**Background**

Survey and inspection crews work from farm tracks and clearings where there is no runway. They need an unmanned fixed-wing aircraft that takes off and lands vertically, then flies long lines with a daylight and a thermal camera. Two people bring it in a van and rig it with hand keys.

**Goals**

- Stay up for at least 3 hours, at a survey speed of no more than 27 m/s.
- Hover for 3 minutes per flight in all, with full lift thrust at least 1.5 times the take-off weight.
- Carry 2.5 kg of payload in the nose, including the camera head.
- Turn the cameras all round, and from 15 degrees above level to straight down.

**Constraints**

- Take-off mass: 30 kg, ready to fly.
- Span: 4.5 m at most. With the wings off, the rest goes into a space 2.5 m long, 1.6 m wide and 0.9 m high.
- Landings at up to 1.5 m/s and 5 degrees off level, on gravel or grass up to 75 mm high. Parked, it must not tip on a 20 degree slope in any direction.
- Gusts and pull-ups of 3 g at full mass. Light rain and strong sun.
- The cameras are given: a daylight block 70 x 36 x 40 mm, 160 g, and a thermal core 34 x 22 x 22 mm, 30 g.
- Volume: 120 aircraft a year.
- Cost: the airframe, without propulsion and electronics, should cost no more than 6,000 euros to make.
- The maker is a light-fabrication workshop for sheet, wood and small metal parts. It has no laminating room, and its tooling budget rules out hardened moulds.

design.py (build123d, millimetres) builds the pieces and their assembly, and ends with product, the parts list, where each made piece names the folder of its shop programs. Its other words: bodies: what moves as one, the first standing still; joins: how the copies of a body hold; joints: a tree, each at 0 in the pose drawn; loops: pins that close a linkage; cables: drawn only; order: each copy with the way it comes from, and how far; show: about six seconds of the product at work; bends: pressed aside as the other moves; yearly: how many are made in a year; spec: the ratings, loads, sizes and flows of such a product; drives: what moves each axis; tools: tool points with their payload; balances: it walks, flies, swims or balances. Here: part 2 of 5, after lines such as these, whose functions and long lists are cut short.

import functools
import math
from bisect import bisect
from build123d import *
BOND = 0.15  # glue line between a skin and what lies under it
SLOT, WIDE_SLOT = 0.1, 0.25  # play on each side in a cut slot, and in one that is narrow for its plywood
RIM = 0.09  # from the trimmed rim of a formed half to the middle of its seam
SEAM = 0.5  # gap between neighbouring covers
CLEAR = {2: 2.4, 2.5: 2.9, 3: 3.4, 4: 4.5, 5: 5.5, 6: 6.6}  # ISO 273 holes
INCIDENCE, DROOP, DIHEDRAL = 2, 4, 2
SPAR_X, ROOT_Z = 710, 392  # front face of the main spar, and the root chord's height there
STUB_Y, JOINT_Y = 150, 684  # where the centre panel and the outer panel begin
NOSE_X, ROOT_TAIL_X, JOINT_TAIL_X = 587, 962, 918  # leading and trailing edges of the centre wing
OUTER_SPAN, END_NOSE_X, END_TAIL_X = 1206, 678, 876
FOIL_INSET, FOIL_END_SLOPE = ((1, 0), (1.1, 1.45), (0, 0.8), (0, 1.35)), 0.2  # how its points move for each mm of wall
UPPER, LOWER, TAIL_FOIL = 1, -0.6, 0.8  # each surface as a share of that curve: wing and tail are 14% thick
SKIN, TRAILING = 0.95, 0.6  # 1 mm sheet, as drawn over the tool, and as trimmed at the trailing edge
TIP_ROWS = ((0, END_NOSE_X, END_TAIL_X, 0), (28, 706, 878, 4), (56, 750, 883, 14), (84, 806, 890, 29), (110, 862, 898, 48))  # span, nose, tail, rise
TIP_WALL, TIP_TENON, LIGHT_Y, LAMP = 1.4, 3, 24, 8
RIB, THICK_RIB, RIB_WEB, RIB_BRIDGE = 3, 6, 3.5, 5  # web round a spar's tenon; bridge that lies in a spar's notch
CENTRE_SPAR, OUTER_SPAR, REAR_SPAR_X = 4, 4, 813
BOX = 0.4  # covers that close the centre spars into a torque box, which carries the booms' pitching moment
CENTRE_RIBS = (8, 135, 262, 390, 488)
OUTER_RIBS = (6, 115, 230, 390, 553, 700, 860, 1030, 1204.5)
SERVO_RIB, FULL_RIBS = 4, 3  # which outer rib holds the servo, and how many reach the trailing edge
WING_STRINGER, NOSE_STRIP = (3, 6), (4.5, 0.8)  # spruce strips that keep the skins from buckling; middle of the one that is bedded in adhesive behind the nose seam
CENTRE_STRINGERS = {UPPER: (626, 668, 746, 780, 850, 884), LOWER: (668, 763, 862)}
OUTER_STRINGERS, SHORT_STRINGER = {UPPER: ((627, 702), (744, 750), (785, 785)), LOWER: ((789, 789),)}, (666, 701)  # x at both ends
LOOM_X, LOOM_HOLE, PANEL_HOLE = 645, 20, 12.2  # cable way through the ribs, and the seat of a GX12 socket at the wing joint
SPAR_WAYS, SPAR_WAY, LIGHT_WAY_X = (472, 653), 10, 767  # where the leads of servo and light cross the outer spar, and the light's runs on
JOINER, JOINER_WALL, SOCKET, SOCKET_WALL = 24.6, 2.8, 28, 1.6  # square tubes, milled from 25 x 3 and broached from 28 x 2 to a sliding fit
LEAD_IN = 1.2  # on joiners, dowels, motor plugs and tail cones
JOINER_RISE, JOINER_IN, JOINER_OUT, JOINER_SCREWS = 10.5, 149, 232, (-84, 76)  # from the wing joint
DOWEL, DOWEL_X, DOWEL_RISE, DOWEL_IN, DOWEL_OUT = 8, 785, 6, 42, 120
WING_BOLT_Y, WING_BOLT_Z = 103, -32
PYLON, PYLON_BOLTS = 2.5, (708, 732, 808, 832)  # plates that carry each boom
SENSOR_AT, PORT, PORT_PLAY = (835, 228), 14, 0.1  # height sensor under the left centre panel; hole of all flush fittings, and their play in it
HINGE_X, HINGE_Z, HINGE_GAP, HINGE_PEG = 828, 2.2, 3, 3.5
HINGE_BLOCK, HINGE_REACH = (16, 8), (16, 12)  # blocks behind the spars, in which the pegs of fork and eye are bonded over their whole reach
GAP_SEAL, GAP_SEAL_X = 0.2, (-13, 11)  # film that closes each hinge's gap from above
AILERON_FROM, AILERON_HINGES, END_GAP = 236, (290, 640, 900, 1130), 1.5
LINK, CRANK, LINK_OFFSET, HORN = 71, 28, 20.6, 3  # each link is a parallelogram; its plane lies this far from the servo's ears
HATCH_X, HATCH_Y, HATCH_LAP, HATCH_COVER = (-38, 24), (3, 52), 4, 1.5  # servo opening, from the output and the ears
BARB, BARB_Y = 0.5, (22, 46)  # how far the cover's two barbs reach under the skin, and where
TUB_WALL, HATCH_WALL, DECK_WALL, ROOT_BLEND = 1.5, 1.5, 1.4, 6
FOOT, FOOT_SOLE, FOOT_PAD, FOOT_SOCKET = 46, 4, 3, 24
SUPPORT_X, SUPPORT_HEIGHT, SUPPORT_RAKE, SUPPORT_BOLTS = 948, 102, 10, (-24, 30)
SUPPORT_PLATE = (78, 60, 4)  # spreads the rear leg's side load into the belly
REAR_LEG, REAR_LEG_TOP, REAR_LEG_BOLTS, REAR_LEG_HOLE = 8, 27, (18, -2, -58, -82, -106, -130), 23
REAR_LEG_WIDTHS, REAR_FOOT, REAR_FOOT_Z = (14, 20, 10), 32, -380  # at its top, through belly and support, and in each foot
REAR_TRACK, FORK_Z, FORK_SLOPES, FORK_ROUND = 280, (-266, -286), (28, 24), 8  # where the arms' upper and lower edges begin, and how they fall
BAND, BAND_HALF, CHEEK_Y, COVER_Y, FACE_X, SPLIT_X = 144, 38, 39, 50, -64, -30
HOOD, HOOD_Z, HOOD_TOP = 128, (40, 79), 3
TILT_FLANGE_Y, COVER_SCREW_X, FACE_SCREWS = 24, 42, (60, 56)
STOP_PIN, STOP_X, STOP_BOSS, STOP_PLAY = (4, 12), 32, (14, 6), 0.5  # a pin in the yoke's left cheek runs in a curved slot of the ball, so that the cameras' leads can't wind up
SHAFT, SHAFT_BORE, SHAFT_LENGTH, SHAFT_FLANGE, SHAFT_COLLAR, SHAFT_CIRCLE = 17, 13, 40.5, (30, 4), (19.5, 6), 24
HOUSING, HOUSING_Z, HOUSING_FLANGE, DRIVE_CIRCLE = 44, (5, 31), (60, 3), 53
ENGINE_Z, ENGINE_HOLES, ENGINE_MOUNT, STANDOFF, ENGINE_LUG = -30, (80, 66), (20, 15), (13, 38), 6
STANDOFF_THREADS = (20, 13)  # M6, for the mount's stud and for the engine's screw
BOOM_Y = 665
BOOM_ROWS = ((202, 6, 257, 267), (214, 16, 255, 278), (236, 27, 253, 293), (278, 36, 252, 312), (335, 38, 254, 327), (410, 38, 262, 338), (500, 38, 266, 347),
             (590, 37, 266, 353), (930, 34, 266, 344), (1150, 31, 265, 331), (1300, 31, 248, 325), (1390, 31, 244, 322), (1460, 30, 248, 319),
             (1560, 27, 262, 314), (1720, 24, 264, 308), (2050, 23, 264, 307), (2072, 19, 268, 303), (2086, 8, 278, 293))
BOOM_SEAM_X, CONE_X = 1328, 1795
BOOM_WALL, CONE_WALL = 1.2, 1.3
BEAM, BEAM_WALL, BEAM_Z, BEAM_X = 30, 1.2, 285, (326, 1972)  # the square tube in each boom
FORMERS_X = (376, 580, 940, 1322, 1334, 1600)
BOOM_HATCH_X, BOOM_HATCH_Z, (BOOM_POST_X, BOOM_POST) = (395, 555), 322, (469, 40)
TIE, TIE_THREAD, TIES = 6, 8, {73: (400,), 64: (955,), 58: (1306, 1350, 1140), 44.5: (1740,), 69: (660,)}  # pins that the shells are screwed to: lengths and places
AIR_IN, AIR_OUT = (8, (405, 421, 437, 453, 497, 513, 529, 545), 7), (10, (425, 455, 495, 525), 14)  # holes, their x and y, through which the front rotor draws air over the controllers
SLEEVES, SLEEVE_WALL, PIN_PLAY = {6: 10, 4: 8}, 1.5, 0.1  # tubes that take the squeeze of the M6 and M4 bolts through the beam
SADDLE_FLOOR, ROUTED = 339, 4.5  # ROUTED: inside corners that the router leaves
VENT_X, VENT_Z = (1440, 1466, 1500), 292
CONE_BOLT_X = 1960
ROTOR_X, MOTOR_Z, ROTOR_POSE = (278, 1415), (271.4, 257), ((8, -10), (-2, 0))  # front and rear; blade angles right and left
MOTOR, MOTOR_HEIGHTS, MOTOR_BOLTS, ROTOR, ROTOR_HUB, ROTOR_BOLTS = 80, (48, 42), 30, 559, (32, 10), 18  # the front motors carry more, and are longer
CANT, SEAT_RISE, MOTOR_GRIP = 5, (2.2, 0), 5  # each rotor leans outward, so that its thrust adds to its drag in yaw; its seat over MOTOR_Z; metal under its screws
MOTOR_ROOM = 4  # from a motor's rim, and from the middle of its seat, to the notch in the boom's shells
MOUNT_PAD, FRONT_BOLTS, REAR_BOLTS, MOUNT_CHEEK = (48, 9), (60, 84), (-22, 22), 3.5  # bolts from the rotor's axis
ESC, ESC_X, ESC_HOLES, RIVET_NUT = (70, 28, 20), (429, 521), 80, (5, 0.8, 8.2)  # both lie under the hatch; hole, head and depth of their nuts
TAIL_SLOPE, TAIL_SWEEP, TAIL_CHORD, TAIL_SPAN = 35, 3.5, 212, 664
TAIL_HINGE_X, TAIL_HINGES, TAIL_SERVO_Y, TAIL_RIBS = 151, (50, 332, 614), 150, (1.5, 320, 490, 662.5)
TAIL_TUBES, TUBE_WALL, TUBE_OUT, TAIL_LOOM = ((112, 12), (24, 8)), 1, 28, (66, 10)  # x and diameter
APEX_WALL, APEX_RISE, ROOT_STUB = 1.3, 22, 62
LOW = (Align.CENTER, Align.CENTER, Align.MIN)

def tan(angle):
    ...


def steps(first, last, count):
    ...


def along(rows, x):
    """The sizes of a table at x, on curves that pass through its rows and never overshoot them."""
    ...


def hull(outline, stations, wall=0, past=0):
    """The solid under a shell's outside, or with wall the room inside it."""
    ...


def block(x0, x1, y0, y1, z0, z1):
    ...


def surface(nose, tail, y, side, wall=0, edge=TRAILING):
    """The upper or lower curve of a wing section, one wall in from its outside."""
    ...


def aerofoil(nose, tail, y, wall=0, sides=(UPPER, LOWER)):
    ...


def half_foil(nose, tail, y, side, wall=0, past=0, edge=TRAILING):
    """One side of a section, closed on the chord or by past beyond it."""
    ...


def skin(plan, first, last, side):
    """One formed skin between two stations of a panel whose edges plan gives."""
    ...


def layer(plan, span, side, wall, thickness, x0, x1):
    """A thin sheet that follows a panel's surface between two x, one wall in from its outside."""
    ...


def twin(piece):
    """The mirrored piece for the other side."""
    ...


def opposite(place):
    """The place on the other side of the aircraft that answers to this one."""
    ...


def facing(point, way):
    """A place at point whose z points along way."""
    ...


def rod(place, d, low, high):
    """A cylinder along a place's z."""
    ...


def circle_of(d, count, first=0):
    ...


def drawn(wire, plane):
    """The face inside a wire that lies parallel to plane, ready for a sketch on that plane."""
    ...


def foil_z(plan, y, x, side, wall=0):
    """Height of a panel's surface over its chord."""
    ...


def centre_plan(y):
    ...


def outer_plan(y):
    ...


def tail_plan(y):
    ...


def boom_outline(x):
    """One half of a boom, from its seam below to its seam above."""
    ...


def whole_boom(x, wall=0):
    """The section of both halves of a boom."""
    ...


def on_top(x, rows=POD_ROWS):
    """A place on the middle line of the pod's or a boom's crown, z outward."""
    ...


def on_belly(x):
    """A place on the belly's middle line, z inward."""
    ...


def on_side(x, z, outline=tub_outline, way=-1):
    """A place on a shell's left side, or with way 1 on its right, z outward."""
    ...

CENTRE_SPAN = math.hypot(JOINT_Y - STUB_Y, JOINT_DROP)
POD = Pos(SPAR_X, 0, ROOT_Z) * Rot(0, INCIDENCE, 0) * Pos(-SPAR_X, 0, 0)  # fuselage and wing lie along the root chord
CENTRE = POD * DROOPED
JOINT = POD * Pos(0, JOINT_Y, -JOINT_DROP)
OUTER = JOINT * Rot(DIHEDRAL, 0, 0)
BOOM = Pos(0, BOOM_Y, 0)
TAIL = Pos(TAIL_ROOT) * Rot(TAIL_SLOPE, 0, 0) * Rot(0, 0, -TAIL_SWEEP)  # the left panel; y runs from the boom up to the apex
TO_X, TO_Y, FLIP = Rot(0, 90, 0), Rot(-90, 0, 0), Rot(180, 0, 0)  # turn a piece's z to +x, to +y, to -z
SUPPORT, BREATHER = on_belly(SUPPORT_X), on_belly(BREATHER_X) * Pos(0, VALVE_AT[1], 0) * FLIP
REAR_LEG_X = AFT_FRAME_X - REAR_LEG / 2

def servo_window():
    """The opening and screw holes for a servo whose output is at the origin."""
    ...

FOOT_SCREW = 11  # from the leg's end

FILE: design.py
def make_rear_leg():
    """A stem that forks into two tapered spring arms, each tapped M4 for its foot"""
    top, stem, ankle = (width / 2 for width in REAR_LEG_WIDTHS)
    outer, inner, end = REAR_TRACK / 2 + ankle, REAR_TRACK / 2 - ankle, REAR_FOOT_Z + FOOT_SOLE
    side = [(inner, FORK_Z[1] - inner * tan(FORK_SLOPES[1])), (inner, end), (outer, end), (outer, FORK_Z[0] - (outer - stem) * tan(FORK_SLOPES[0])),
            (stem, FORK_Z[0]), (stem, REAR_LEG_BOLTS[-2]), (top, REAR_LEG_TOP - LEAD_IN), (top - LEAD_IN, REAR_LEG_TOP)]
    with BuildPart() as leg:
        with BuildSketch(Plane.YZ) as outline:
            Polygon((0, FORK_Z[1]), *side, *[(-y, z) for y, z in side[::-1]], align=None)
            fillet(outline.vertices().filter_by_position(Axis.Y, end + FOOT_SOCKET, FORK_Z[0] + FORK_ROUND), FORK_ROUND)
            with Locations(*[(0, z) for z in REAR_LEG_BOLTS]):
                Circle(CLEAR[5] / 2, mode=Mode.SUBTRACT)
            with Locations((0, end + FOOT_SCREW)):
                with GridLocations(REAR_TRACK, 0, 2, 1):
                    Circle(2, mode=Mode.SUBTRACT)
        extrude(amount=REAR_LEG / 2, both=True)
    return leg.part


REAR_FOOT_SCREW = Pos(REAR_LEG / 2 + 3, 0, FOOT_SOLE + FOOT_SCREW) * TO_X


def make_rear_foot():
    """A shoe on each arm of the rear leg"""
    with BuildPart() as foot:
        Cylinder(REAR_FOOT / 2, FOOT_SOLE, align=LOW)
        fillet(foot.edges().group_by(Axis.Z)[-1], 2)
        with BuildSketch():
            RectangleRounded(REAR_LEG + 6, REAR_LEG_WIDTHS[2] + 6, 3)
        extrude(amount=FOOT_SOCKET)
        with Locations((0, 0, FOOT_SOLE)):
            Box(REAR_LEG + 0.4, REAR_LEG_WIDTHS[2] + 0.4, FOOT_SOCKET, align=LOW, mode=Mode.SUBTRACT)
        add(rod(REAR_FOOT_SCREW, CLEAR[4], -5, 0), mode=Mode.SUBTRACT)
    return foot.part


def make_rear_support():
    """The fairing round the rear leg; its top face lies on the belly at z = 0."""
    along_x, across = (size / 2 + 0.3 for size in (REAR_LEG, REAR_LEG_WIDTHS[1]))
    leg = SUPPORT.inverse() * block(REAR_LEG_X - along_x, REAR_LEG_X + along_x, -across, across, FORK_Z[0], REAR_LEG_TOP)
    upright = Rot(0, -SUPPORT.orientation.Y, 0)
    with BuildPart() as support:
        for drop, length, width in ((-6, 47, 31), (0.35 * SUPPORT_HEIGHT, 41, 30), (0.8 * SUPPORT_HEIGHT, 32, 27), (SUPPORT_HEIGHT, 27, 26)):
            with BuildSketch(Plane(upright * Pos(SUPPORT_RAKE * (max(drop, 0) / SUPPORT_HEIGHT) ** 2, 0, -drop))):
                Ellipse(length / 2, width / 2)
        loft()
        split(bisect_by=Plane.XY.offset(-1), keep=Keep.BOTTOM)
        with BuildSketch():
            with Locations((sum(SUPPORT_BOLTS) / 2, 0)):
                SlotCenterToCenter(SUPPORT_BOLTS[1] - SUPPORT_BOLTS[0], 34)
        extrude(amount=-9, taper=25)
        add([rod(Pos(x, 0, 0), d, -depth, 0) for x in SUPPORT_BOLTS for d, depth in ((5, 6), (CLEAR[4], 7.5))], mode=Mode.SUBTRACT)
        add(leg, mode=Mode.SUBTRACT)
    return support.part


def make_support_plate():
    leg = (SUPPORT.inverse() * Pos(0, 0, TUB_WALL + BOND + SUPPORT_PLATE[2] / 2) * on_belly(REAR_LEG_X)).position
    with BuildPart() as plate:
        with BuildSketch():
            with Locations((sum(SUPPORT_BOLTS) / 2, 0)):
                RectangleRounded(*SUPPORT_PLATE[:2], 8)
            with Locations(*[(x, 0) for x in SUPPORT_BOLTS]):
                Circle(CLEAR[4] / 2, mode=Mode.SUBTRACT)
            with Locations((leg.X, 0)):  # the leg passes at a slant
                Rectangle(REAR_LEG + 1, REAR_LEG_WIDTHS[1] + 3 * SLOT, mode=Mode.SUBTRACT)
        extrude(amount=SUPPORT_PLATE[2])
    return plate.part


def make_standoff():
    """Hexagon bar, tapped M6 at both ends."""
    with BuildPart() as standoff:
        with BuildSketch():
            RegularPolygon(STANDOFF[0] / 2, 6, major_radius=False)
        extrude(amount=STANDOFF[1])
        Hole(2.5)
        add([rod(Pos(), 6, 0, STANDOFF_THREADS[0]), rod(Pos(), 6, STANDOFF[1] - STANDOFF_THREADS[1], STANDOFF[1])], mode=Mode.SUBTRACT)
    return standoff.part


# Wing. A panel's x is the pod's, its y runs along the span, and its chord lies at z = 0.
CENTRE_SKIN_Y = {UPPER: (0.3, CENTRE_SPAN - 2.3), LOWER: (1.8, CENTRE_SPAN)}  # the panels meet at an angle
OUTER_SKIN_Y = (1.3, OUTER_SPAN - RIM)
PYLONS_Y = [BOOM_Y + way * (BEAM / 2 + SLOT + PYLON / 2) for way in (-1, 1)]
PYLON_NOTCH = (LOOM_X - 15, 860, CENTRE_SPAN - 42)  # in the lower skin, under the boom's saddle
SOCKET_AT = JOINT * Pos(SPAR_X - BOND - SOCKET / 2, 0, JOINER_RISE)
DOWEL_AT = JOINT * Pos(DOWEL_X, 0, DOWEL_RISE)
WING_SERVO = Pos(HINGE_X - LINK, OUTER_RIBS[SERVO_RIB] + THICK_RIB / 2, HINGE_Z)  # output axis at the face of the ears
TAIL_SERVO = Pos(TAIL_HINGE_X - LINK, TAIL_SERVO_Y + THICK_RIB / 2, 0)
HORN_Y = LINK_OFFSET - 3.5 - HORN / 2  # beside a rod end's ball and its washer
AILERON_Y = (AILERON_FROM + END_GAP, OUTER_SPAN - END_GAP)
RUDDER_Y = (END_GAP, TAIL_SPAN - END_GAP)
UNDER_SKIN = SKIN + BOND
UNDER_BOX = UNDER_SKIN + BOX + BOND
BOX_X, BOX_Y = (SPAR_X, REAR_SPAR_X + CENTRE_SPAR), (CENTRE_RIBS[0] - THICK_RIB / 2, CENTRE_RIBS[-1] + THICK_RIB / 2)
STRINGER_SPANS = {"Centre": (CENTRE_RIBS[0] + 4, CENTRE_RIBS[-1] - 4), "Outer": (OUTER_RIBS[0] + 4, OUTER_RIBS[-1] - 2.5), "Short": (OUTER_RIBS[0] + 4, OUTER_RIBS[5] + 3)}


def crossing(place, panel, y):
    """x and z at which a place's y axis passes station y of a panel."""
    plane = Plane(panel.inverse() * place)
    point = plane.origin + plane.y_dir * ((y - plane.origin.Y) / plane.y_dir.Y)
    return point.X, point.Z


def screw_port(panel, plan, y):
    """Where the key for a joiner's screw passes a panel's lower skin, z outward."""
    spot = (panel.inverse() * SOCKET_AT * Pos(0, y, -SOCKET / 2 - 8)).position
    return Pos(spot.X, spot.Y, foil_z(plan, spot.Y, spot.X, LOWER)) * FLIP


def pocket(x0, x1, y0, y1):
    """An opening that the router cuts through a skin."""
    with BuildPart() as cutter:
        with BuildSketch(Pos((x0 + x1) / 2, (y0 + y1) / 2)):
            RectangleRounded(x1 - x0, y1 - y0, ROUTED)
        extrude(amount=60, both=True)
    return cutter.part


def servo_opening(servo, lap=0):
    x, y, _ = servo.position
    return x + HATCH_X[0] - lap, x + HATCH_X[1] + lap, y + HATCH_Y[0] - lap, y + HATCH_Y[1] + lap


CENTRE_NOTCH = (*PYLON_NOTCH, CENTRE_SPAN + 20)
AILERON_NOTCH = (HINGE_X - HINGE_GAP, 960, AILERON_FROM, OUTER_SPAN + 20)
SENSOR = Pos(*SENSOR_AT, foil_z(centre_plan, SENSOR_AT[1], SENSOR_AT[0], LOWER)) * FLIP * Rot(0, 5.5, 0)
CENTRE_PORT, OUTER_PORT = screw_port(CENTRE, centre_plan, JOINER_SCREWS[0]), screw_port(OUTER, outer_plan, JOINER_SCREWS[1])
KEY_PORT = 10
TIP_LIGHT = facing((along(TIP_ROWS, LIGHT_Y)[0] + 5, LIGHT_Y - 3, along(TIP_ROWS, LIGHT_Y)[2] + 1), (-1, 0.8, 0))


@functools.cache
def make_centre_top_right():
    with BuildPart() as sheet:
        add(skin(centre_plan, *CENTRE_SKIN_Y[UPPER], UPPER))
    return sheet.part


def make_centre_top_left():
    return twin(make_centre_top_right())


@functools.cache
def make_centre_bottom_right():
    with BuildPart() as sheet:
        add(skin(centre_plan, *CENTRE_SKIN_Y[LOWER], LOWER))
        add([pocket(*CENTRE_NOTCH), rod(CENTRE_PORT, KEY_PORT, -5, 5)], mode=Mode.SUBTRACT)
    return sheet.part


def make_centre_bottom_left():
    with BuildPart() as sheet:
        add(twin(make_centre_bottom_right()))
        add(rod(opposite(SENSOR), PORT, -5, 5), mode=Mode.SUBTRACT)
    return sheet.part


@functools.cache
def make_outer_top_right():
    with BuildPart() as sheet:
        add(skin(outer_plan, *OUTER_SKIN_Y, UPPER))
        add(pocket(*AILERON_NOTCH), mode=Mode.SUBTRACT)
    return sheet.part


def make_outer_top_left():
    return twin(make_outer_top_right())


@functools.cache
def make_outer_bottom_right():
    with BuildPart() as sheet:
        add(skin(outer_plan, *OUTER_SKIN_Y, LOWER))
        add([pocket(*AILERON_NOTCH), pocket(*servo_opening(WING_SERVO)), rod(OUTER_PORT, KEY_PORT, -5, 5)], mode=Mode.SUBTRACT)
    return sheet.part


def make_outer_bottom_left():
    return twin(make_outer_bottom_right())


def spar_edges(plan, span, x, y, web=RIB_WEB):
    """Bottom and top of the tenon of a spar at x, at station y."""
    ends = [[foil_z(plan, at, x, side, UNDER_SKIN + web) for side in (LOWER, UPPER)] for at in (0, span)]
    return [a + (b - a) * y / span for a, b in zip(*ends)]


def spar_slot(plan, span, x, thickness, y, play=SLOT, beside=SLOT):
    low, high = spar_edges(plan, span, x + thickness / 2, y)
    return Pos(x + thickness / 2, (low + high) / 2) * Face.make_rect(thickness + 2 * beside, high - low + 2 * play)


def spar_depth(plan, x, y, wall=UNDER_SKIN):
    """Bottom and top of a spar whose front is at x, between its tenons, where both edges are bonded."""
    return [min((foil_z(plan, y, at, side, wall) for at in (x, x + CENTRE_SPAR)), key=abs) for side in (LOWER, UPPER)]


def spar_notch(plan, x, y, thickness):
    """In a spar's top edge; it sets a rib's station."""
    with BuildSketch() as notch:
        with Locations((y, spar_depth(plan, x, y)[1] - RIB_BRIDGE - 1)):
            RectangleRounded(thickness + 2 * SLOT, 12, 1, align=(Align.CENTER, Align.MIN))
    return notch.sketch


def open_slot(plan, x, y, thickness):
    """In a rib, open below, by which it drops into a spar's notch."""
    return Pos(x + CENTRE_SPAR / 2, spar_depth(plan, x, y)[1] - RIB_BRIDGE - 40) * Face.make_rect(CENTRE_SPAR + 2 * (SLOT if thickness == RIB else WIDE_SLOT), 80)


def lightening(y, low, high):
    return Pos(y, (low + high) / 2) * Face(Wire.make_circle(round(0.3 * (high - low))))


def centre_rib_thickness(k):
    return RIB if 0 < k < len(CENTRE_RIBS) - 1 else THICK_RIB


def centre_spar(x):
    """A spar in one piece from boom to boom, with two ears for the fuselage's bolts and a tenon for each pair of pylons"""
    droop, shoulder, ear = Pos(STUB_Y, 0) * Rot(0, 0, -DROOP), PYLONS_Y[0] - PYLON / 2 - SLOT, WING_BOLT_Z - 9

    def tenon(y, k):
        return tuple((droop * Pos(y, spar_edges(centre_plan, CENTRE_SPAN, x + CENTRE_SPAR / 2, y)[k])).position)[:2]

    def edge(k, end):
        full = [tuple((droop * Pos(y, spar_depth(centre_plan, x, y, UNDER_BOX)[k])).position)[:2] for y in (0, *CENTRE_RIBS[1:-1], pylon_station(0) - PYLON)]
        return [(WING_BOLT_Y + 18, tenon(0, k)[1]), *full[:-1], (shoulder, full[-1][1]), (shoulder, tenon(pylon_station(0) - PYLON, k)[1]), tenon(end, k)]
    low, high = edge(0, CENTRE_SPAN), edge(1, CENTRE_SPAN - 2.5)
    side = [(WING_BOLT_Y - 18, low[0][1]), (WING_BOLT_Y - 9, ear), (WING_BOLT_Y + 9, ear), *low, *high[::-1]]
    bays = [a + (b - a) * share for a, b in zip(CENTRE_RIBS, CENTRE_RIBS[1:-1]) for share in (0.2, 0.5, 0.8)]
    openings = [droop * spar_notch(centre_plan, x, y, centre_rib_thickness(k)) for k, y in enumerate(CENTRE_RIBS)]
    openings += [droop * lightening(y, *spar_depth(centre_plan, x, y, UNDER_BOX)) for y in bays]
    with BuildPart() as spar:
        with BuildSketch(Plane.YZ):
            Polygon((0, low[0][1]), *side, (0, high[0][1]), align=None)
            add(openings, mode=Mode.SUBTRACT)
            with Locations((WING_BOLT_Y, WING_BOLT_Z)):
                Circle(CLEAR[6] / 2, mode=Mode.SUBTRACT)
            with Locations(*[(y, (low[0][1] + high[0][1]) / 2) for y in (22, 64)]):
                Circle(round(0.25 * (high[0][1] - low[0][1])), mode=Mode.SUBTRACT)
            mirror(about=Plane.YZ)
        extrude(amount=CENTRE_SPAR)
    return spar.part


def make_centre_main_spar():
    return centre_spar(SPAR_X)


def make_centre_rear_spar():
    return centre_spar(REAR_SPAR_X)

def make_outer_main_spar():
    """Its x runs along the span; the end ribs slide on its tenons"""
    tenon = functools.partial(spar_edges, outer_plan, OUTER_SPAN, SPAR_X + OUTER_SPAR / 2)
    depth = functools.partial(spar_depth, outer_plan, SPAR_X)
    root, tip = (OUTER_SKIN_Y[0] + 0.5, OUTER_RIBS[0] + THICK_RIB / 2 + SLOT), (OUTER_RIBS[-1] - RIB / 2 - SLOT, OUTER_SPAN + TIP_TENON)
    low, high = ([(y, edges(y)[k]) for edges, stations in ((tenon, root), (depth, (root[1], *OUTER_RIBS[1:-1], tip[0])), (tenon, tip)) for y in stations] for k in (0, 1))
    bays = [round(a + (b - a) * share) for a, b in zip(OUTER_RIBS[2:], OUTER_RIBS[3:]) for share in (0.14, 0.32, 0.5, 0.68, 0.86)]
    openings = [spar_notch(outer_plan, SPAR_X, y, outer_rib_thickness(k)) for k, y in enumerate(OUTER_RIBS[1:-1], 1)]
    openings += [lightening(y, *depth(y)) for y in bays if y not in SPAR_WAYS]
    with BuildPart() as spar:
        with BuildSketch(Plane.XZ):
            Polygon(*low, *high[::-1], align=None)
            add(openings, mode=Mode.SUBTRACT)
            with Locations(*[(y, sum(depth(y)) / 2) for y in SPAR_WAYS]):
                Circle(SPAR_WAY / 2, mode=Mode.SUBTRACT)
        extrude(amount=OUTER_SPAR / 2, both=True)
    return spar.part


def spar_way(y):
    return Pos(SPAR_X + OUTER_SPAR / 2, y, sum(spar_depth(outer_plan, SPAR_X, y)) / 2) * TO_X


@functools.cache
def make_box_cover_right(side):
    """Rolled to the wing's curve, and bonded to both spars, the ribs and the skin"""
    with BuildPart() as cover:
        add(layer(centre_plan, BOX_Y, side, UNDER_SKIN, BOX, *BOX_X))
    return cover.part


def make_box_cover_left(side):
    return twin(make_box_cover_right(side))


def strip_place(ends, outward):
    """The middle of a straight strip, whose x runs from end to end."""
    run = (Vector(ends[1]) - Vector(ends[0])).normalized()
    return Plane((Vector(ends[0]) + Vector(ends[1])) / 2, run, Vector(outward) - run * run.dot(Vector(outward))).location


def under_skin(plan, span, xs, side):
    """A stringer's place, z outward."""
    wall = UNDER_BOX if plan is centre_plan and BOX_X[0] < xs[0] < BOX_X[1] else UNDER_SKIN
    ahead, aft = (foil_z(plan, sum(span) / 2, sum(xs) / 2 + step, side) for step in (-0.5, 0.5))
    return strip_place([(x, y, foil_z(plan, y, x, side, wall)) for x, y in zip(xs, span)], (side * (ahead - aft), 0, side)) * Pos(0, 0, -WING_STRINGER[1] / 2)


STRINGER_PLACES = {"Centre": [under_skin(centre_plan, STRINGER_SPANS["Centre"], (x, x), side) for side, row in CENTRE_STRINGERS.items() for x in row],
                   "Outer": [under_skin(outer_plan, STRINGER_SPANS["Outer"], xs, side) for side, row in OUTER_STRINGERS.items() for xs in row],
                   "Short": [under_skin(outer_plan, STRINGER_SPANS["Short"], SHORT_STRINGER, side) for side in (UPPER, LOWER)]}
NOSE_STRIPS = {kind: [strip_place([(plan(y)[0] + NOSE_STRIP[0], y, NOSE_STRIP[1]) for y in STRINGER_SPANS[kind]], (0, 0, 1))] for kind, plan in (("Centre", centre_plan), ("Outer", outer_plan))}


def make_wing_stringer(kind):
    first, last = STRINGER_SPANS[kind]
    with BuildPart() as strip:
        Box(last - first, *WING_STRINGER)
    return strip.part


def stringer_notches(plan, y, thickness, *kinds):
    """What a rib at y gives up for the nose strip and for the stringers that pass it."""
    notches = [Pos(plan(y + thickness / 2)[0], 0) * Face.make_rect(2 * NOSE_STRIP[0] + WING_STRINGER[0] + SLOT / 2, 40)]
    for strip in (Plane(place) for kind in kinds if y < STRINGER_SPANS[kind][1] for place in STRINGER_PLACES[kind]):
        middle = strip.origin + strip.x_dir * ((y - strip.origin.Y) / strip.x_dir.Y)
        width, depth = (size + 2 * SLOT + thickness * abs(way.Y) for size, way in zip(WING_STRINGER, (strip.y_dir, strip.z_dir)))
        notches.append(Pos(middle.X, middle.Z) * Rot(0, 0, -math.degrees(math.atan2(strip.z_dir.X, strip.z_dir.Z))) * Pos(0, 2) * Face.make_rect(max(width, 0.72 * thickness), depth + 4))
    return notches


def hinge_spar(plan, x, span, sides, hinges):
    """A full-depth spar whose middle is at x and whose x runs along the span, with holes for the hinges"""
    depth = [[foil_z(plan, y, x + RIB / 2, side, UNDER_SKIN) for side in sides] for y in span]
    with BuildPart() as spar:
        with BuildSketch(Plane.XZ):
            Polygon((span[0], depth[0][1]), (span[1], depth[1][1]), (span[1], depth[1][0]), (span[0], depth[0][0]), align=None)
            with Locations(*hinges):
                Circle(HINGE_PEG / 2 + 0.05, mode=Mode.SUBTRACT)
        extrude(amount=RIB / 2, both=True)
    return spar.part


SPAR_OFFSET = HINGE_GAP + RIB / 2  # from a hinge line to the spars on either side


def make_hinge_block(k):
    """For a fork's peg (0) or an eye's (1); the hinge's pin lies on y."""
    with BuildPart() as piece:
        with BuildSketch(Plane.YZ.offset(HINGE_GAP + RIB)):
            Rectangle(*HINGE_BLOCK)
            Circle(HINGE_PEG / 2 + 0.05, mode=Mode.SUBTRACT)
        extrude(amount=HINGE_REACH[k] - HINGE_GAP - RIB)
    return piece.part


def make_outer_rear_spar():
    return hinge_spar(outer_plan, HINGE_X - SPAR_OFFSET, (OUTER_RIBS[FULL_RIBS - 1] + RIB / 2, OUTER_SPAN), (UPPER, LOWER), [(y, HINGE_Z) for y in AILERON_HINGES])


def make_aileron_spar():
    return hinge_spar(outer_plan, HINGE_X + SPAR_OFFSET, AILERON_Y, (UPPER, LOWER), [(y, HINGE_Z) for y in AILERON_HINGES])


def rib_face(plan, y, thickness, first=0, last=1000, sides=(UPPER, LOWER), glue=0):
    """A rib's outline between two x; it ends where it would be thinner than 3."""
    nose, tail = plan(y + thickness / 2)
    last = min(last, tail - (3 + 2 * UNDER_SKIN) / (FOIL_END_SLOPE * (sides[0] - sides[1])))
    face = drawn(aerofoil(nose, tail, 0, UNDER_SKIN + glue, sides), Plane.XZ)
    return face & Pos((first + last) / 2, 0) * Face.make_rect(last - first, 200)


def mid_depth(plan, x, y):
    return x, y, sum(foil_z(plan, y, x, side, UNDER_SKIN) for side in (UPPER, LOWER)) / 2


def round_way(plan, y, x, most=40, web=5, beside=()):
    """A round hole in the middle of a rib's depth, which keeps clear of the openings beside it."""
    low, high = (foil_z(plan, y, x, side, UNDER_SKIN) for side in (LOWER, UPPER))
    room = [2 * (opening.distance_to((x, (low + high) / 2, 0)) - RIB_WEB) for opening in beside]
    return Pos(x, (low + high) / 2) * Face(Wire.make_circle(math.floor(min(most, high - low - 2 * web, *room)) / 2))


def socket_hole(panel, y, thickness, angle):
    return Pos(crossing(SOCKET_AT, panel, y)) * Face.make_rect(SOCKET + 2 * BOND + 0.1, SOCKET + 2 * SLOT + (thickness + 1) * tan(angle))


def dowel_hole(panel, y, play):
    return Pos(crossing(DOWEL_AT, panel, y)) * Face(Wire.make_circle((DOWEL + play) / 2))


def rib(outline, thickness, holes=()):
    with BuildPart() as plate:
        with BuildSketch(Plane.XZ):
            add(outline)
            for opening in holes:
                add(opening, mode=Mode.SUBTRACT)
        extrude(amount=thickness / 2, both=True)
    return plate.part


def make_centre_rib(k):
    """The first and the last close the torque box, and are whole between the spars."""
    y, thickness = CENTRE_RIBS[k], centre_rib_thickness(k)
    covers = Pos(sum(BOX_X) / 2, 0) * Face.make_rect(BOX_X[1] - BOX_X[0] + 2 * WIDE_SLOT, 100) - rib_face(centre_plan, y, thickness, glue=BOX + BOND)
    slots = [open_slot(centre_plan, x, y, thickness) for x in (SPAR_X, REAR_SPAR_X)] + (stringer_notches(centre_plan, y, RIB, "Centre") if thickness == RIB else [])
    holes = [round_way(centre_plan, y, x, web=6, beside=slots) for x in (SENSOR_AT[0], *((732, 763, 795) if thickness == RIB else ()))]
    holes.append(socket_hole(CENTRE, y, thickness, DROOP) if y > CENTRE_SPAN - JOINER_IN else round_way(centre_plan, y, 686, web=8, beside=slots))
    return rib(rib_face(centre_plan, y, thickness), thickness, [covers, *slots, *holes, round_way(centre_plan, y, LOOM_X, LOOM_HOLE)])


def pylon_place(k):
    return POD * Pos(0, PYLONS_Y[k], (STUB_Y - PYLONS_Y[k]) * tan(DROOP))


def pylon_station(k):
    return (PYLONS_Y[k] - STUB_Y) / math.cos(math.radians(DROOP))


def make_pylon(k):
    """An upright rib that reaches down beside the boom's beam"""
    y, level = pylon_station(k), pylon_place(k).inverse()
    bolts = [(level * Pos(x, 0, BEAM_Z)).position for x in PYLON_BOLTS]
    front, back = bolts[0], bolts[-1]
    with BuildSketch() as outline:
        add(rib_face(centre_plan, y, 2 * PYLON, glue=0.03))
        Polygon((front.X - 22, 0), (front.X - 11, front.Z - 11), (back.X + 11, back.Z - 11), (back.X + 20, 0), align=None)
        fillet(outline.vertices().sort_by(Axis.Y)[:2], 9)
    holes = [spar_slot(centre_plan, CENTRE_SPAN, x, CENTRE_SPAR, y - PYLON, SLOT + 0.15) for x in (SPAR_X, REAR_SPAR_X)]
    holes += [socket_hole(pylon_place(k), 0, 0, 0), dowel_hole(pylon_place(k), 0, 0.3), round_way(centre_plan, y, LOOM_X, (LOOM_HOLE, PANEL_HOLE)[k]),
              round_way(centre_plan, y, 748, web=6), round_way(centre_plan, y, 842), Pos(770, -42) * Face(Wire.make_circle(21))]
    return rib(outline.sketch, PYLON, holes + [Pos(p.X, p.Z) * Face(Wire.make_circle(CLEAR[6] / 2)) for p in bolts])


def outer_rib_thickness(k):
    return THICK_RIB if k in (0, SERVO_RIB) else RIB


def nose_way(k):
    """Where the cables pass a short rib, ahead of the spar."""
    return (outer_plan(OUTER_RIBS[k])[0] + SPAR_X) / 2 + 2


def make_outer_rib(k):
    y, thickness, end = OUTER_RIBS[k], outer_rib_thickness(k), k in (0, len(OUTER_RIBS) - 1)
    slots = [spar_slot(outer_plan, OUTER_SPAN, SPAR_X, OUTER_SPAR, y - thickness / 2)] if end else [
        open_slot(outer_plan, SPAR_X, y, thickness), *stringer_notches(outer_plan, y, thickness, "Outer", "Short")]
    hole = functools.partial(round_way, outer_plan, y, beside=slots)
    if k < FULL_RIBS:
        holes = [socket_hole(OUTER, y, thickness, DIHEDRAL), hole(LOOM_X + 2 * k, LOOM_HOLE), hole(745, web=6), hole(822), dowel_hole(OUTER, y, 0.3) if y < DOWEL_OUT else hole(774, web=6)]
    elif k == SERVO_RIB:
        holes = [Pos(WING_SERVO.position.X, HINGE_Z) * face for face in servo_window()] + [hole(nose_way(k), web=6)]
    else:
        holes = [hole(x) for x in ((745, 784) if end else (731, LIGHT_WAY_X))] + ([hole(nose_way(k), web=6)] if k < SERVO_RIB else [])
    return rib(rib_face(outer_plan, y, thickness, last=1000 if k < FULL_RIBS else HINGE_X - HINGE_GAP - RIB), thickness, slots + holes)


def square_tube(side, wall, first, last):
    with BuildPart() as tube:
        with BuildSketch(Plane.YZ.offset(first)):
            Rectangle(side, side)
            Rectangle(side - 2 * wall, side - 2 * wall, mode=Mode.SUBTRACT)
        extrude(amount=last - first)
    return tube.part


def joint_tube(side, wall, first, last, holes, d):
    """A square tube whose x runs outward from the wing joint, with holes in its lower wall"""
    with BuildPart() as tube:
        add(square_tube(side, wall, first, last))
        add([rod(Pos(x, 0, 0), d, -side, 0) for x in holes], mode=Mode.SUBTRACT)
    return tube.part


INNER_SOCKET_Y, OUTER_SOCKET_Y, JOINER_Y = (-JOINER_IN, 0), (1, JOINER_OUT + 3), (4 - JOINER_IN, JOINER_OUT - 6)


def make_inner_socket():
    return joint_tube(SOCKET, SOCKET_WALL, *INNER_SOCKET_Y, JOINER_SCREWS[:1], CLEAR[3])


def make_outer_socket():
    return joint_tube(SOCKET, SOCKET_WALL, *OUTER_SOCKET_Y, JOINER_SCREWS[1:], CLEAR[3])


def make_joiner():
    with BuildPart() as joiner:
        add(joint_tube(JOINER, JOINER_WALL, *JOINER_Y, JOINER_SCREWS, 3))
        chamfer([edge for end in joiner.faces().filter_by(Axis.X) for edge in end.outer_wire().edges()], LEAD_IN)
    return joiner.part


def make_dowel():
    with BuildPart() as dowel:
        Cylinder(DOWEL / 2, DOWEL_IN + DOWEL_OUT, align=LOW)
        chamfer(dowel.edges().sort_by(Axis.Z)[0], LEAD_IN)
    return dowel.part


@functools.cache
def make_wing_tip_right():
    """Its root face lies at y = 0."""
    root = round_way(outer_plan, OUTER_SPAN, 745).center()
    with BuildPart() as tip:
        add(Solid.make_loft([Pos(0, 0, rise) * aerofoil(nose, tail, y) for y, nose, tail, rise in TIP_ROWS]))
        inside = [(y, *along(TIP_ROWS, y)) for y in steps(2, 66, 4)]
        add(Solid.make_loft([Pos(0, 0, rise) * aerofoil(nose + 1.5, tail - 6, y, TIP_WALL + 0.3) for y, nose, tail, rise in inside]), mode=Mode.SUBTRACT)
        with BuildSketch(Plane.XZ):
            add(spar_slot(outer_plan, OUTER_SPAN, SPAR_X, OUTER_SPAR + 0.2, OUTER_SPAN, 0.2))
            with Locations((root.X, root.Y), (root.X + 39, root.Y - 1)):
                Circle(6)
        extrude(amount=-3, mode=Mode.SUBTRACT)
        add(rod(TIP_LIGHT, LAMP + 0.2, -16, 12), mode=Mode.SUBTRACT)
    return tip.part


def make_wing_tip_left():
    return twin(make_wing_tip_right())


# Control surfaces and their links
def horn_slot(servo, hinge_x):
    y = servo.position.Y + HORN_Y
    return hinge_x, hinge_x + 30, y - HORN / 2 - 0.5, y + HORN / 2 + 0.5


def flap_skin(plan, span, side, hinge_x, servo=None):
    """The skin of a control surface, with a slot for the horn if it has a servo."""
    with BuildPart() as sheet:
        add(skin(plan, *span, side))
        add(block(0, hinge_x + HINGE_GAP, -2000, 2000, -60, 60), mode=Mode.SUBTRACT)
        if servo:
            x0, x1, y0, y1 = horn_slot(servo, hinge_x)
            with BuildSketch(Pos((x0 + x1) / 2 - 2, (y0 + y1) / 2)):
                SlotOverall(x1 - x0 + 4, y1 - y0)
            extrude(amount=60, both=True, mode=Mode.SUBTRACT)
    return sheet.part


@functools.cache
def make_aileron_top_right():
    return flap_skin(outer_plan, AILERON_Y, UPPER, HINGE_X)


def make_aileron_top_left():
    return twin(make_aileron_top_right())


@functools.cache
def make_aileron_bottom_right():
    return flap_skin(outer_plan, AILERON_Y, LOWER, HINGE_X, WING_SERVO)


def make_aileron_bottom_left():
    return twin(make_aileron_bottom_right())


def gap_seal(plan, span, side, hinge_x):
    """It sticks to the fixed skin, and its free edge lies on the control surface."""
    with BuildPart() as film:
        add(layer(plan, span, side, -GAP_SEAL - 0.03, GAP_SEAL, *(hinge_x + x for x in GAP_SEAL_X)))
    return film.part


@functools.cache
def make_aileron_seal_right():
    return gap_seal(outer_plan, AILERON_Y, UPPER, HINGE_X)


def make_aileron_seal_left():
    return twin(make_aileron_seal_right())


AILERON_RIBS = (AILERON_Y[0] + RIB / 2, AILERON_Y[1] - RIB / 2)


def make_aileron_rib(k):
    return rib(rib_face(outer_plan, AILERON_RIBS[k], RIB, HINGE_X + HINGE_GAP + RIB), RIB)


def horn(plan, servo, hinge_x, sides):
    """A rib of a control surface that reaches through its lower skin; the rod's screw is a crank's length under the hinge."""
    y, z, front = servo.position.Y + HORN_Y, servo.position.Z, hinge_x + HINGE_GAP + RIB
    under = foil_z(plan, y, front, sides[1]) - 2
    with BuildSketch() as outline:
        add(rib_face(plan, y, HORN, front, sides=sides))
        Polygon((front, z), (front, under), (hinge_x - 3, z - CRANK + 3), (hinge_x + 3, z - CRANK - 3), (hinge_x + 26, under + 2), (hinge_x + 26, z), align=None)
        with Locations((hinge_x, z - CRANK)):
            Circle(5)
    return rib(outline.sketch, HORN, [Pos(hinge_x, z - CRANK) * Face(Wire.make_circle(1.5))])


def make_aileron_horn():
    return horn(outer_plan, WING_SERVO, HINGE_X, (UPPER, LOWER))


def servo_cover(plan, servo, side):
    """A cover that snaps into the servo's opening and laps over its edge, with a slot for the arm."""
    x0, x1, y0, y1 = servo_opening(servo, HATCH_LAP)
    top, seat, inside = (Solid.make_loft([half_foil(*plan(y), y, side, wall, past) for y in (y0 - past, y1 + past)], ruled=True)
                         for wall, past in ((-HATCH_COVER - SEAM, 1), (-SEAM, 2), (SKIN, 3)))
    opening, spigot = pocket(x0, x1, y0, y1), pocket(*servo_opening(servo, -SLOT)) - pocket(*servo_opening(servo, -SLOT - HATCH_COVER))
    with BuildPart() as cover:
        add(top)
        add(opening, mode=Mode.INTERSECT)
        add([seat - spigot, inside], mode=Mode.SUBTRACT)
        first, last = (servo.position.Y + y for y in BARB_Y)
        for x, way in zip(servo_opening(servo), (-1, 1)):
            z, stem = foil_z(plan, last, x, side, SKIN) + SLOT, -SLOT - HATCH_COVER
            with BuildSketch(Plane.XZ.offset(-last)):
                barb = [(stem - 3, -2.2), (-SLOT, -2.2), (-SLOT, 0), (BARB, 0.3), (BARB, 0.8), (-0.5, 3), (stem - 0.5, 3)]
                Polygon(*[(x + way * out, z + up) for out, up in barb[::way]], align=None)
            extrude(amount=last - first)
        with BuildSketch(Pos(servo.position.X, servo.position.Y + LINK_OFFSET - 5)):
            SlotOverall(36, 8)
        extrude(amount=60, both=True, mode=Mode.SUBTRACT)
    return cover.part


@functools.cache
def make_wing_cover_right():
    return servo_cover(outer_plan, WING_SERVO, LOWER)


def make_wing_cover_left():
    return twin(make_wing_cover_right())


# Tail. A panel's y runs from the boom to the apex, and its z outward.
TAIL_SIDES = (TAIL_FOIL, -TAIL_FOIL)
TAIL_HALF = (-TAIL_SPAN / 2, TAIL_SPAN / 2)


def tail_skin(span, side):
    with BuildPart() as sheet:
        add(skin(tail_plan, *span, side))
        add(block(TAIL_HINGE_X - HINGE_GAP, 300, -2000, 2000, -60, 60), mode=Mode.SUBTRACT)
    return sheet.part


def make_tail_top():
    return tail_skin(TAIL_HALF, TAIL_FOIL)


@functools.cache
def make_tail_bottom_left():
    with BuildPart() as sheet:
        add(tail_skin((0, TAIL_SPAN), -TAIL_FOIL))
        add(pocket(*servo_opening(TAIL_SERVO)), mode=Mode.SUBTRACT)
    return sheet.part


def make_tail_bottom_right():
    return twin(make_tail_bottom_left())


def make_rudder_top():
    return flap_skin(tail_plan, (TAIL_HALF[0] + END_GAP, TAIL_HALF[1] - END_GAP), TAIL_FOIL, TAIL_HINGE_X)


@functools.cache
def make_rudder_bottom_left():
    return flap_skin(tail_plan, RUDDER_Y, -TAIL_FOIL, TAIL_HINGE_X, TAIL_SERVO)


def make_rudder_bottom_right():
    return twin(make_rudder_bottom_left())


def make_rudder_seal():
    return gap_seal(tail_plan, (TAIL_HALF[0] + END_GAP, TAIL_HALF[1] - END_GAP), TAIL_FOIL, TAIL_HINGE_X)


def tail_rib(thickness, holes):
    tubes = [Pos(x, 0) * Face(Wire.make_circle(d / 2 + SLOT)) for x, d in TAIL_TUBES]
    return rib(rib_face(tail_plan, 0, thickness, last=TAIL_HINGE_X - HINGE_GAP - RIB, sides=TAIL_SIDES), thickness, tubes + holes)


def make_tail_rib():
    return tail_rib(RIB, [Pos(x, 0) * Face(Wire.make_circle(TAIL_LOOM[1] / 2)) for x in (TAIL_LOOM[0] - 22, TAIL_LOOM[0], TAIL_LOOM[0] + 22)])


def make_tail_servo_rib():
    return tail_rib(THICK_RIB, [Pos(TAIL_SERVO.position.X, 0) * face for face in servo_window()])


def make_tail_rear_spar():
    return hinge_spar(tail_plan, TAIL_HINGE_X - SPAR_OFFSET, (0, TAIL_SPAN), TAIL_SIDES, [(y, 0) for y in TAIL_HINGES])


def make_rudder_spar():
    return hinge_spar(tail_plan, TAIL_HINGE_X + SPAR_OFFSET, RUDDER_Y, TAIL_SIDES, [(y, 0) for y in TAIL_HINGES])


def make_rudder_rib():
    return rib(rib_face(tail_plan, 0, RIB, TAIL_HINGE_X + HINGE_GAP + RIB, sides=TAIL_SIDES), RIB)


def make_rudder_horn():
    return horn(tail_plan, TAIL_SERVO, TAIL_HINGE_X, TAIL_SIDES)


@functools.cache
def make_tail_cover_left():
    return servo_cover(tail_plan, TAIL_SERVO, -TAIL_FOIL)


def make_tail_cover_right():
    return twin(make_tail_cover_left())


def tail_tube(d):
    """Its z runs from the end in the boom to the end in the apex"""
    with BuildPart() as tube:
        with BuildSketch():
            Circle(d / 2)
            Circle(d / 2 - TUBE_WALL, mode=Mode.SUBTRACT)
        extrude(amount=TAIL_SPAN + 2 * TUBE_OUT)
    return tube.part


def make_tail_main_tube():
    return tail_tube(TAIL_TUBES[0][1])


def make_tail_front_tube():
    return tail_tube(TAIL_TUBES[1][1])


def tail_section(place, wall=0):
    return place * aerofoil(0, TAIL_CHORD, 0, wall, TAIL_SIDES)


def tube_seats(place, first, last, play):
    """Blocks round the two tubes, and their bores."""
    return ([place * block(x - d / 2 - 2, x + d / 2 + 2, first - 2, last + 2, -30, 30) for x, d in TAIL_TUBES],
            [rod(place * Pos(x, 0, 0) * TO_Y, d + play, first, last) for x, d in TAIL_TUBES])


APEX_END = TAIL * Pos(0, TAIL_SPAN + SEAM, 0)
APEX = Pos(APEX_END.position.X, 0, APEX_END.position.Z)


def make_tail_apex():
    end = APEX.inverse() * APEX_END
    half = end.position.Y
    bend = [end, Pos(2.5, 0.52 * half, 0.76 * APEX_RISE) * Rot(TAIL_SLOPE / 2, 0, 0) * Rot(0, 0, -TAIL_SWEEP / 2)]
    places = [*bend, Pos(3.5, 0, APEX_RISE), *(opposite(place) for place in bend[::-1])]
    seats = [tube_seats(end, -1, TUBE_OUT, 0.3), tube_seats(opposite(end), -TUBE_OUT, 1, 0.3)]
    room = Solid.make_loft([tail_section(place, APEX_WALL) for place in (end * Pos(0, -0.5, 0), *places[1:4], opposite(end * Pos(0, -0.5, 0)))])
    with BuildPart() as apex:
        add(Solid.make_loft([tail_section(place) for place in places]))
        add(room.cut(*seats[0][0], *seats[1][0]), mode=Mode.SUBTRACT)
        add(seats[0][1] + seats[1][1], mode=Mode.SUBTRACT)
    return apex.part


# Booms. Their pieces stand at the aircraft's x and z.
FRONT_STATIONS = [BOOM_ROWS[0][0] + (BOOM_SEAM_X + 8 - BOOM_ROWS[0][0]) * (0.2 * share + 0.8 * share ** 2) for share in steps(0, 1, 44)]
REAR_STATIONS = steps(BOOM_SEAM_X - 8, CONE_X + 8, 22)
CONE_STATIONS = [CONE_X + (BOOM_ROWS[-1][0] - CONE_X) * (1 - 0.1 * share - 0.9 * share ** 2) for share in steps(1, 0, 16)]
CONE_BOLT = Pos(CONE_BOLT_X, 0, BEAM_Z) * TO_Y
CONE_SEAT = 19.5
TIES_X = sum(TIES.values(), ())
SHELL_SCREWS = [Pos(0, RIM, 0) * on_side(x, BEAM_Z, boom_outline, 1) for x in TIES_X]


def boom_room(stations, nose=BOOM_WALL):
    return Pos(0, RIM, 0) * hull(boom_outline, [stations[0] + nose * (stations is FRONT_STATIONS), *stations[1:]], BOOM_WALL, 5)


def motor_notch(k):
    with BuildSketch() as notch:
        with Locations((ROTOR_X[k], MOTOR_Z[k] + SEAT_RISE[k] + MOTOR_ROOM - 30)):
            RectangleRounded(MOTOR + 2 * MOTOR_ROOM, 60, ROUTED)
    return notch.sketch


def front_openings():
    """What the router cuts from a front half, seen from the side: motor, wing saddle and hatch."""
    under = [(JOINT * Pos(surface(NOSE_X, JOINT_TAIL_X, 0, LOWER, -0.8).position_at(share))).position for share in steps(0, 0.9, 46)]
    under = [(p.X, p.Z) for p in under if p.X < SPAR_X or p.Z < SADDLE_FLOOR]
    motor = motor_notch(0)
    with BuildSketch() as saddle:
        with BuildLine():
            floor = Spline(*under)
            Polyline(floor @ 1, (JOINT_TAIL_X + 6, under[-1][1]), (JOINT_TAIL_X + 6, 380), (under[0][0], 380), floor @ 0)
        make_face()
        fillet(saddle.vertices().group_by(Axis.X)[-1].sort_by(Axis.Y)[0], ROUTED)
    with BuildSketch() as hatch:
        with Locations((sum(BOOM_HATCH_X) / 2, BOOM_HATCH_Z + 30)):
            Rectangle(BOOM_HATCH_X[1] - BOOM_HATCH_X[0] + 2 * SEAM, 60)
        with Locations((BOOM_HATCH_X[0] + 2.5, BOOM_HATCH_Z + 3), (BOOM_HATCH_X[1] - 2.5, BOOM_HATCH_Z + 3)):  # corners cleared
            Circle(ROUTED)
    return [motor, saddle.sketch, hatch.sketch]


def rear_openings():
    """The motor's notch, and the boom's vents."""
    motor = motor_notch(1)
    with BuildSketch() as slot:
        with Locations(((VENT_X[1] + VENT_X[2]) / 2, VENT_Z - 4)):
            SlotCenterToCenter(VENT_X[2] - VENT_X[1], 2 * ROUTED)
    return [motor, Pos(VENT_X[0], VENT_Z) * Face(Wire.make_circle(10)), slot.sketch]


AIR_INLETS = [on_top(x, BOOM_ROWS) * Pos(0, way * AIR_IN[2], 0) for x in AIR_IN[1] for way in (-1, 1)]
AIR_OUTLETS = [Pos(x, AIR_OUT[2], along(BOOM_ROWS, x)[1]) * FLIP for x in AIR_OUT[1]]


def boom_half(stations, first, last, openings):
    with BuildPart() as half:
        add(Pos(0, RIM, 0) * hull(boom_outline, stations, past=3))
        add(block(first, last, RIM, 60, 200, 400), mode=Mode.INTERSECT)
        add(boom_room(stations), mode=Mode.SUBTRACT)
        with BuildSketch(Plane.XZ):
            for opening in openings:
                add(opening)
        extrude(amount=60, both=True, mode=Mode.SUBTRACT)
        add([*(rod(Pos(x, 0, BEAM_Z) * TO_Y, CLEAR[3], 0, 60) for x in TIES_X if first < x < last),
             *(rod(place, AIR_OUT[0], -6, 1) for place in AIR_OUTLETS if first < place.position.X)], mode=Mode.SUBTRACT)
    return half.part


@functools.cache
def make_boom_front_right():
    return boom_half(FRONT_STATIONS, 0, BOOM_SEAM_X - SEAM / 2, front_openings())


def make_boom_front_left():
    return twin(make_boom_front_right())


@functools.cache
def make_boom_rear_right():
    return boom_half(REAR_STATIONS, BOOM_SEAM_X + SEAM / 2, CONE_X - SEAM, rear_openings())


def make_boom_rear_left():
    return twin(make_boom_rear_right())


def boom_body(stations, wall=0):
    return Solid.make_loft([whole_boom(x, wall) for x in stations])


BOOM_HATCH_STATIONS = steps(BOOM_HATCH_X[0] - 8, BOOM_HATCH_X[1] + 8, 8)
BOOM_POST_TOP = along(BOOM_ROWS, BOOM_POST_X)[2]


def make_boom_hatch():
    with BuildPart() as hatch:
        add(boom_body(BOOM_HATCH_STATIONS))
        add(block(*BOOM_HATCH_X, -60, 60, BOOM_HATCH_Z + RIM, 400), mode=Mode.INTERSECT)
        add(boom_body(BOOM_HATCH_STATIONS, BOOM_WALL), mode=Mode.SUBTRACT)
        add([rod(Pos(BOOM_POST_X, 0, BOOM_POST_TOP), CLEAR[3], -5, 5), *(rod(place, AIR_IN[0], -5, 1) for place in AIR_INLETS)], mode=Mode.SUBTRACT)
    return hatch.part


def make_former(k):
    """A ring on the beam that carries the shells, with a way for the cables over the beam"""
    x = FORMERS_X[k]
    way = min(along(BOOM_ROWS, x)[2] - BEAM_Z - BEAM / 2 - 5.5, 22)
    with BuildPart() as former:
        with BuildSketch(Plane.YZ):
            add(drawn(whole_boom(x, BOOM_WALL + BOND), Plane.YZ))
            add(drawn(whole_boom(x + RIB, BOOM_WALL + BOND), Plane.YZ), mode=Mode.INTERSECT)
            with Locations((0, BEAM_Z)):
                Rectangle(BEAM + 2 * SLOT, BEAM + 2 * SLOT, mode=Mode.SUBTRACT)
            with Locations((0, BEAM_Z + BEAM / 2)):
                RectangleRounded(22, 2 * way, min(6, way - 0.5), mode=Mode.SUBTRACT)
        extrude(amount=RIB)
    return former.part

REAR_BOLTS_X, RIVET_NUTS_X = [ROTOR_X[1] + x for x in REAR_BOLTS], [x + way * ESC_HOLES / 2 for x in ESC_X for way in (-1, 1)]
BEAM_HOLES = [*((ROTOR_X[0] + x, CLEAR[4]) for x in FRONT_BOLTS), *((x, SLEEVES[6] + PIN_PLAY) for x in PYLON_BOLTS), *((x, SLEEVES[4] + PIN_PLAY) for x in REAR_BOLTS_X),
              (CONE_BOLT_X, CLEAR[4]), *((x, TIE + PIN_PLAY) for x in TIES_X)]  # x and diameter of the cross holes


def make_beam():
    with BuildPart() as beam:
        add(square_tube(BEAM, BEAM_WALL, *BEAM_X))
        add([rod(Pos(x, 0, 0) * TO_Y, d, -BEAM, BEAM) for x, d in BEAM_HOLES], mode=Mode.SUBTRACT)
        add([rod(Pos(x, 0, 0), RIVET_NUT[0], 0, BEAM) for x in RIVET_NUTS_X], mode=Mode.SUBTRACT)
    return beam.part


def make_sleeve(bolt):
    with BuildPart() as sleeve:
        Cylinder(SLEEVES[bolt] / 2, BEAM)
        Hole(SLEEVES[bolt] / 2 - SLEEVE_WALL)
    return sleeve.part


def make_tie(k):
    """A pin through the beam, tapped M3 at both ends."""
    length = list(TIES)[k]
    with BuildPart() as tie:
        Cylinder(TIE / 2, length)
        add([rod(end * Pos(0, 0, length / 2), d, -depth, 0) for end in (Pos(), FLIP) for d, depth in ((3, TIE_THREAD), (2.5, TIE_THREAD + 1.5))], mode=Mode.SUBTRACT)
    return tie.part


@functools.cache
def make_tail_cone_left():
    """The end of a boom, with the root of the tail panel; it stands at the aircraft's x and z."""
    root = BOOM * TAIL * Pos(0, -SEAM, 0)
    outer, inner = (Solid.extrude(Face(tail_section(root * Pos(0, y, 0), wall)), Plane(root).y_dir * -length) for y, wall, length in ((0, 0, ROOT_STUB), (1, CONE_WALL, ROOT_STUB - 4)))
    blocks, bores = tube_seats(root, -TUBE_OUT, 1, 0.3)
    bands = [block(x0, x1, -60, 60, 200, 400) for x0, x1 in ((CONE_X - 5, CONE_X + 8), (CONE_BOLT_X - 7, CONE_BOLT_X + 7))]
    play = BEAM / 2 + 0.2
    with BuildPart() as cone:
        add(boom_body(CONE_STATIONS))
        add(outer)
        add(boom_body(steps(CONE_X + 2, BOOM_ROWS[-2][0], 8), CONE_WALL).cut(*bands), mode=Mode.SUBTRACT)
        add(inner.cut(*blocks, bands[1]), mode=Mode.SUBTRACT)
        add([*bores, block(CONE_X - 1, BEAM_X[1] + 1, -play, play, BEAM_Z - play, BEAM_Z + play)], mode=Mode.SUBTRACT)
        with BuildSketch(Plane.YZ.offset(CONE_X)):
            with Locations((0, BEAM_Z)):
                Rectangle(*[2 * (play + LEAD_IN)] * 2)
        extrude(amount=2 * LEAD_IN, taper=45, mode=Mode.SUBTRACT)
        add(block(CONE_X - 1, CONE_X + 10, -5, 5, BEAM_Z, BEAM_Z + play + 3.5), mode=Mode.SUBTRACT)  # for the servo's lead
        add([rod(CONE_BOLT, CLEAR[4], -40, 40), rod(CONE_BOLT, 12, CONE_SEAT, 40), rod(CONE_BOLT, 12, -40, -CONE_SEAT)], mode=Mode.SUBTRACT)
    return cone.part


def make_tail_cone_right():
    return twin(make_tail_cone_left())


PLUG = BEAM - 2 * BEAM_WALL - 4 * SLOT  # it enters a tube at the small end of its tolerance; the bolts close the walls on it
PLUG_X = (BEAM_X[0] - ROTOR_X[0] - 4, FRONT_BOLTS[1] + 9)
PLUG_POCKET = (sum(PLUG_X) / 2, PLUG_X[1] - PLUG_X[0] - 8, PLUG - 9)  # middle, length, width
MOTOR_HOLES = circle_of(MOTOR_BOLTS, 4, 45)
REAR_BASE = BEAM_Z - BEAM / 2 - MOTOR_Z[1]
REAR_MOUNT, REAR_LUG = (2 * REAR_BOLTS[1] + 14, BEAM + 2 * SLOT + 2 * MOUNT_CHEEK, REAR_BASE + BEAM / 2 + 7), 13
SEATS, SEAT_END = [Pos(0, 0, rise) * Rot(-CANT, 0, 0) for rise in SEAT_RISE], MOTOR / 2  # the motors' faces on the right boom's mounts


def motor_holes(k):
    return [rod(SEATS[k] * Pos(x, y, 0), d, low, 20) for x, y in MOTOR_HOLES for d, low in ((CLEAR[4], -1), (8, MOTOR_GRIP))]


@functools.cache
def make_front_mount_right():
    """A pad with a slanted seat for the motor, with a plug for the beam"""
    with BuildPart() as mount:
        with BuildSketch() as pad:
            Circle(MOUNT_PAD[0] / 2)
            Rectangle(PLUG_X[1], PLUG, align=(Align.MIN, Align.CENTER))
            fillet([v for v in pad.vertices() if 0 < v.X < MOUNT_PAD[0] / 2], 7)
        extrude(amount=MOUNT_PAD[1])
        add(block(*PLUG_X, -PLUG / 2, PLUG / 2, 0, PLUG))
        chamfer(mount.edges().filter_by(Axis.Z).group_by(Axis.X)[-1], LEAD_IN)
        with BuildSketch(Pos(PLUG_POCKET[0], 0, MOUNT_PAD[1])):
            RectangleRounded(*PLUG_POCKET[1:], 6.5)
        extrude(amount=PLUG, mode=Mode.SUBTRACT)
        add([SEATS[0] * block(-SEAT_END, SEAT_END, -30, 30, -10, 0), *motor_holes(0)], mode=Mode.SUBTRACT)
        Hole(8)
        add([rod(Pos(x, 0, PLUG / 2) * TO_Y, CLEAR[4], -20, 20) for x in FRONT_BOLTS], mode=Mode.SUBTRACT)
    return mount.part


def make_front_mount_left():
    return twin(make_front_mount_right())


def make_rear_mount():
    """A pad with a slanted seat for the motor, and four lugs for the beam; turned round, it fits the left boom"""
    length, width, height = REAR_MOUNT
    with BuildPart() as mount:
        add(block(-length / 2, length / 2, -width / 2, width / 2, -3, height))
        split(bisect_by=Plane(SEATS[1]))
        with Locations((0, 0, REAR_BASE)):
            Box(100, BEAM + 2 * SLOT, 40, align=LOW, mode=Mode.SUBTRACT)
            Box(length - 2 * REAR_LUG, 100, 40, align=LOW, mode=Mode.SUBTRACT)
        add(motor_holes(1), mode=Mode.SUBTRACT)
        Hole(8)
        add([rod(Pos(x, 0, REAR_BASE + BEAM / 2) * TO_Y, CLEAR[4], -30, 30) for x in REAR_BOLTS], mode=Mode.SUBTRACT)
    return mount.part


# Camera turret, about the ball's centre; the cameras look to -x
PAN_DRIVE = Pos(0, 0, HOOD_Z[1])
TILT_DRIVE = Pos(0, TILT_FLANGE_Y, 0) * TO_Y
DRIVE_SEAT = HOUSING_Z[1] - HOUSING_FLANGE[1]
DRIVE_HOLES, SHAFT_HOLES = circle_of(DRIVE_CIRCLE, 3), circle_of(SHAFT_CIRCLE, 3)
CHEEK_WALL = 2
CONTROLLER = (36, 36, 7)  # the turret's two-axis driver, in the left cheek
CONTROLLER_AT = Pos(0, -CHEEK_Y - CHEEK_WALL, 0) * Rot(90, 0, 0)
STOP_AT = Pos(STOP_X, -CHEEK_Y - CHEEK_WALL - STOP_BOSS[1], 0) * TO_Y  # the pin is bonded flush with its boss


def ball(d):
    """A sphere with its poles on the tilt axis."""
    return Solid.make_sphere(d / 2, Plane(z_dir=(0, 1, 0), x_dir=(0, 0, -1), origin=(0, 0, 0)))


def slab(y0, y1):
    return block(-100, 100, y0, y1, -100, 100)
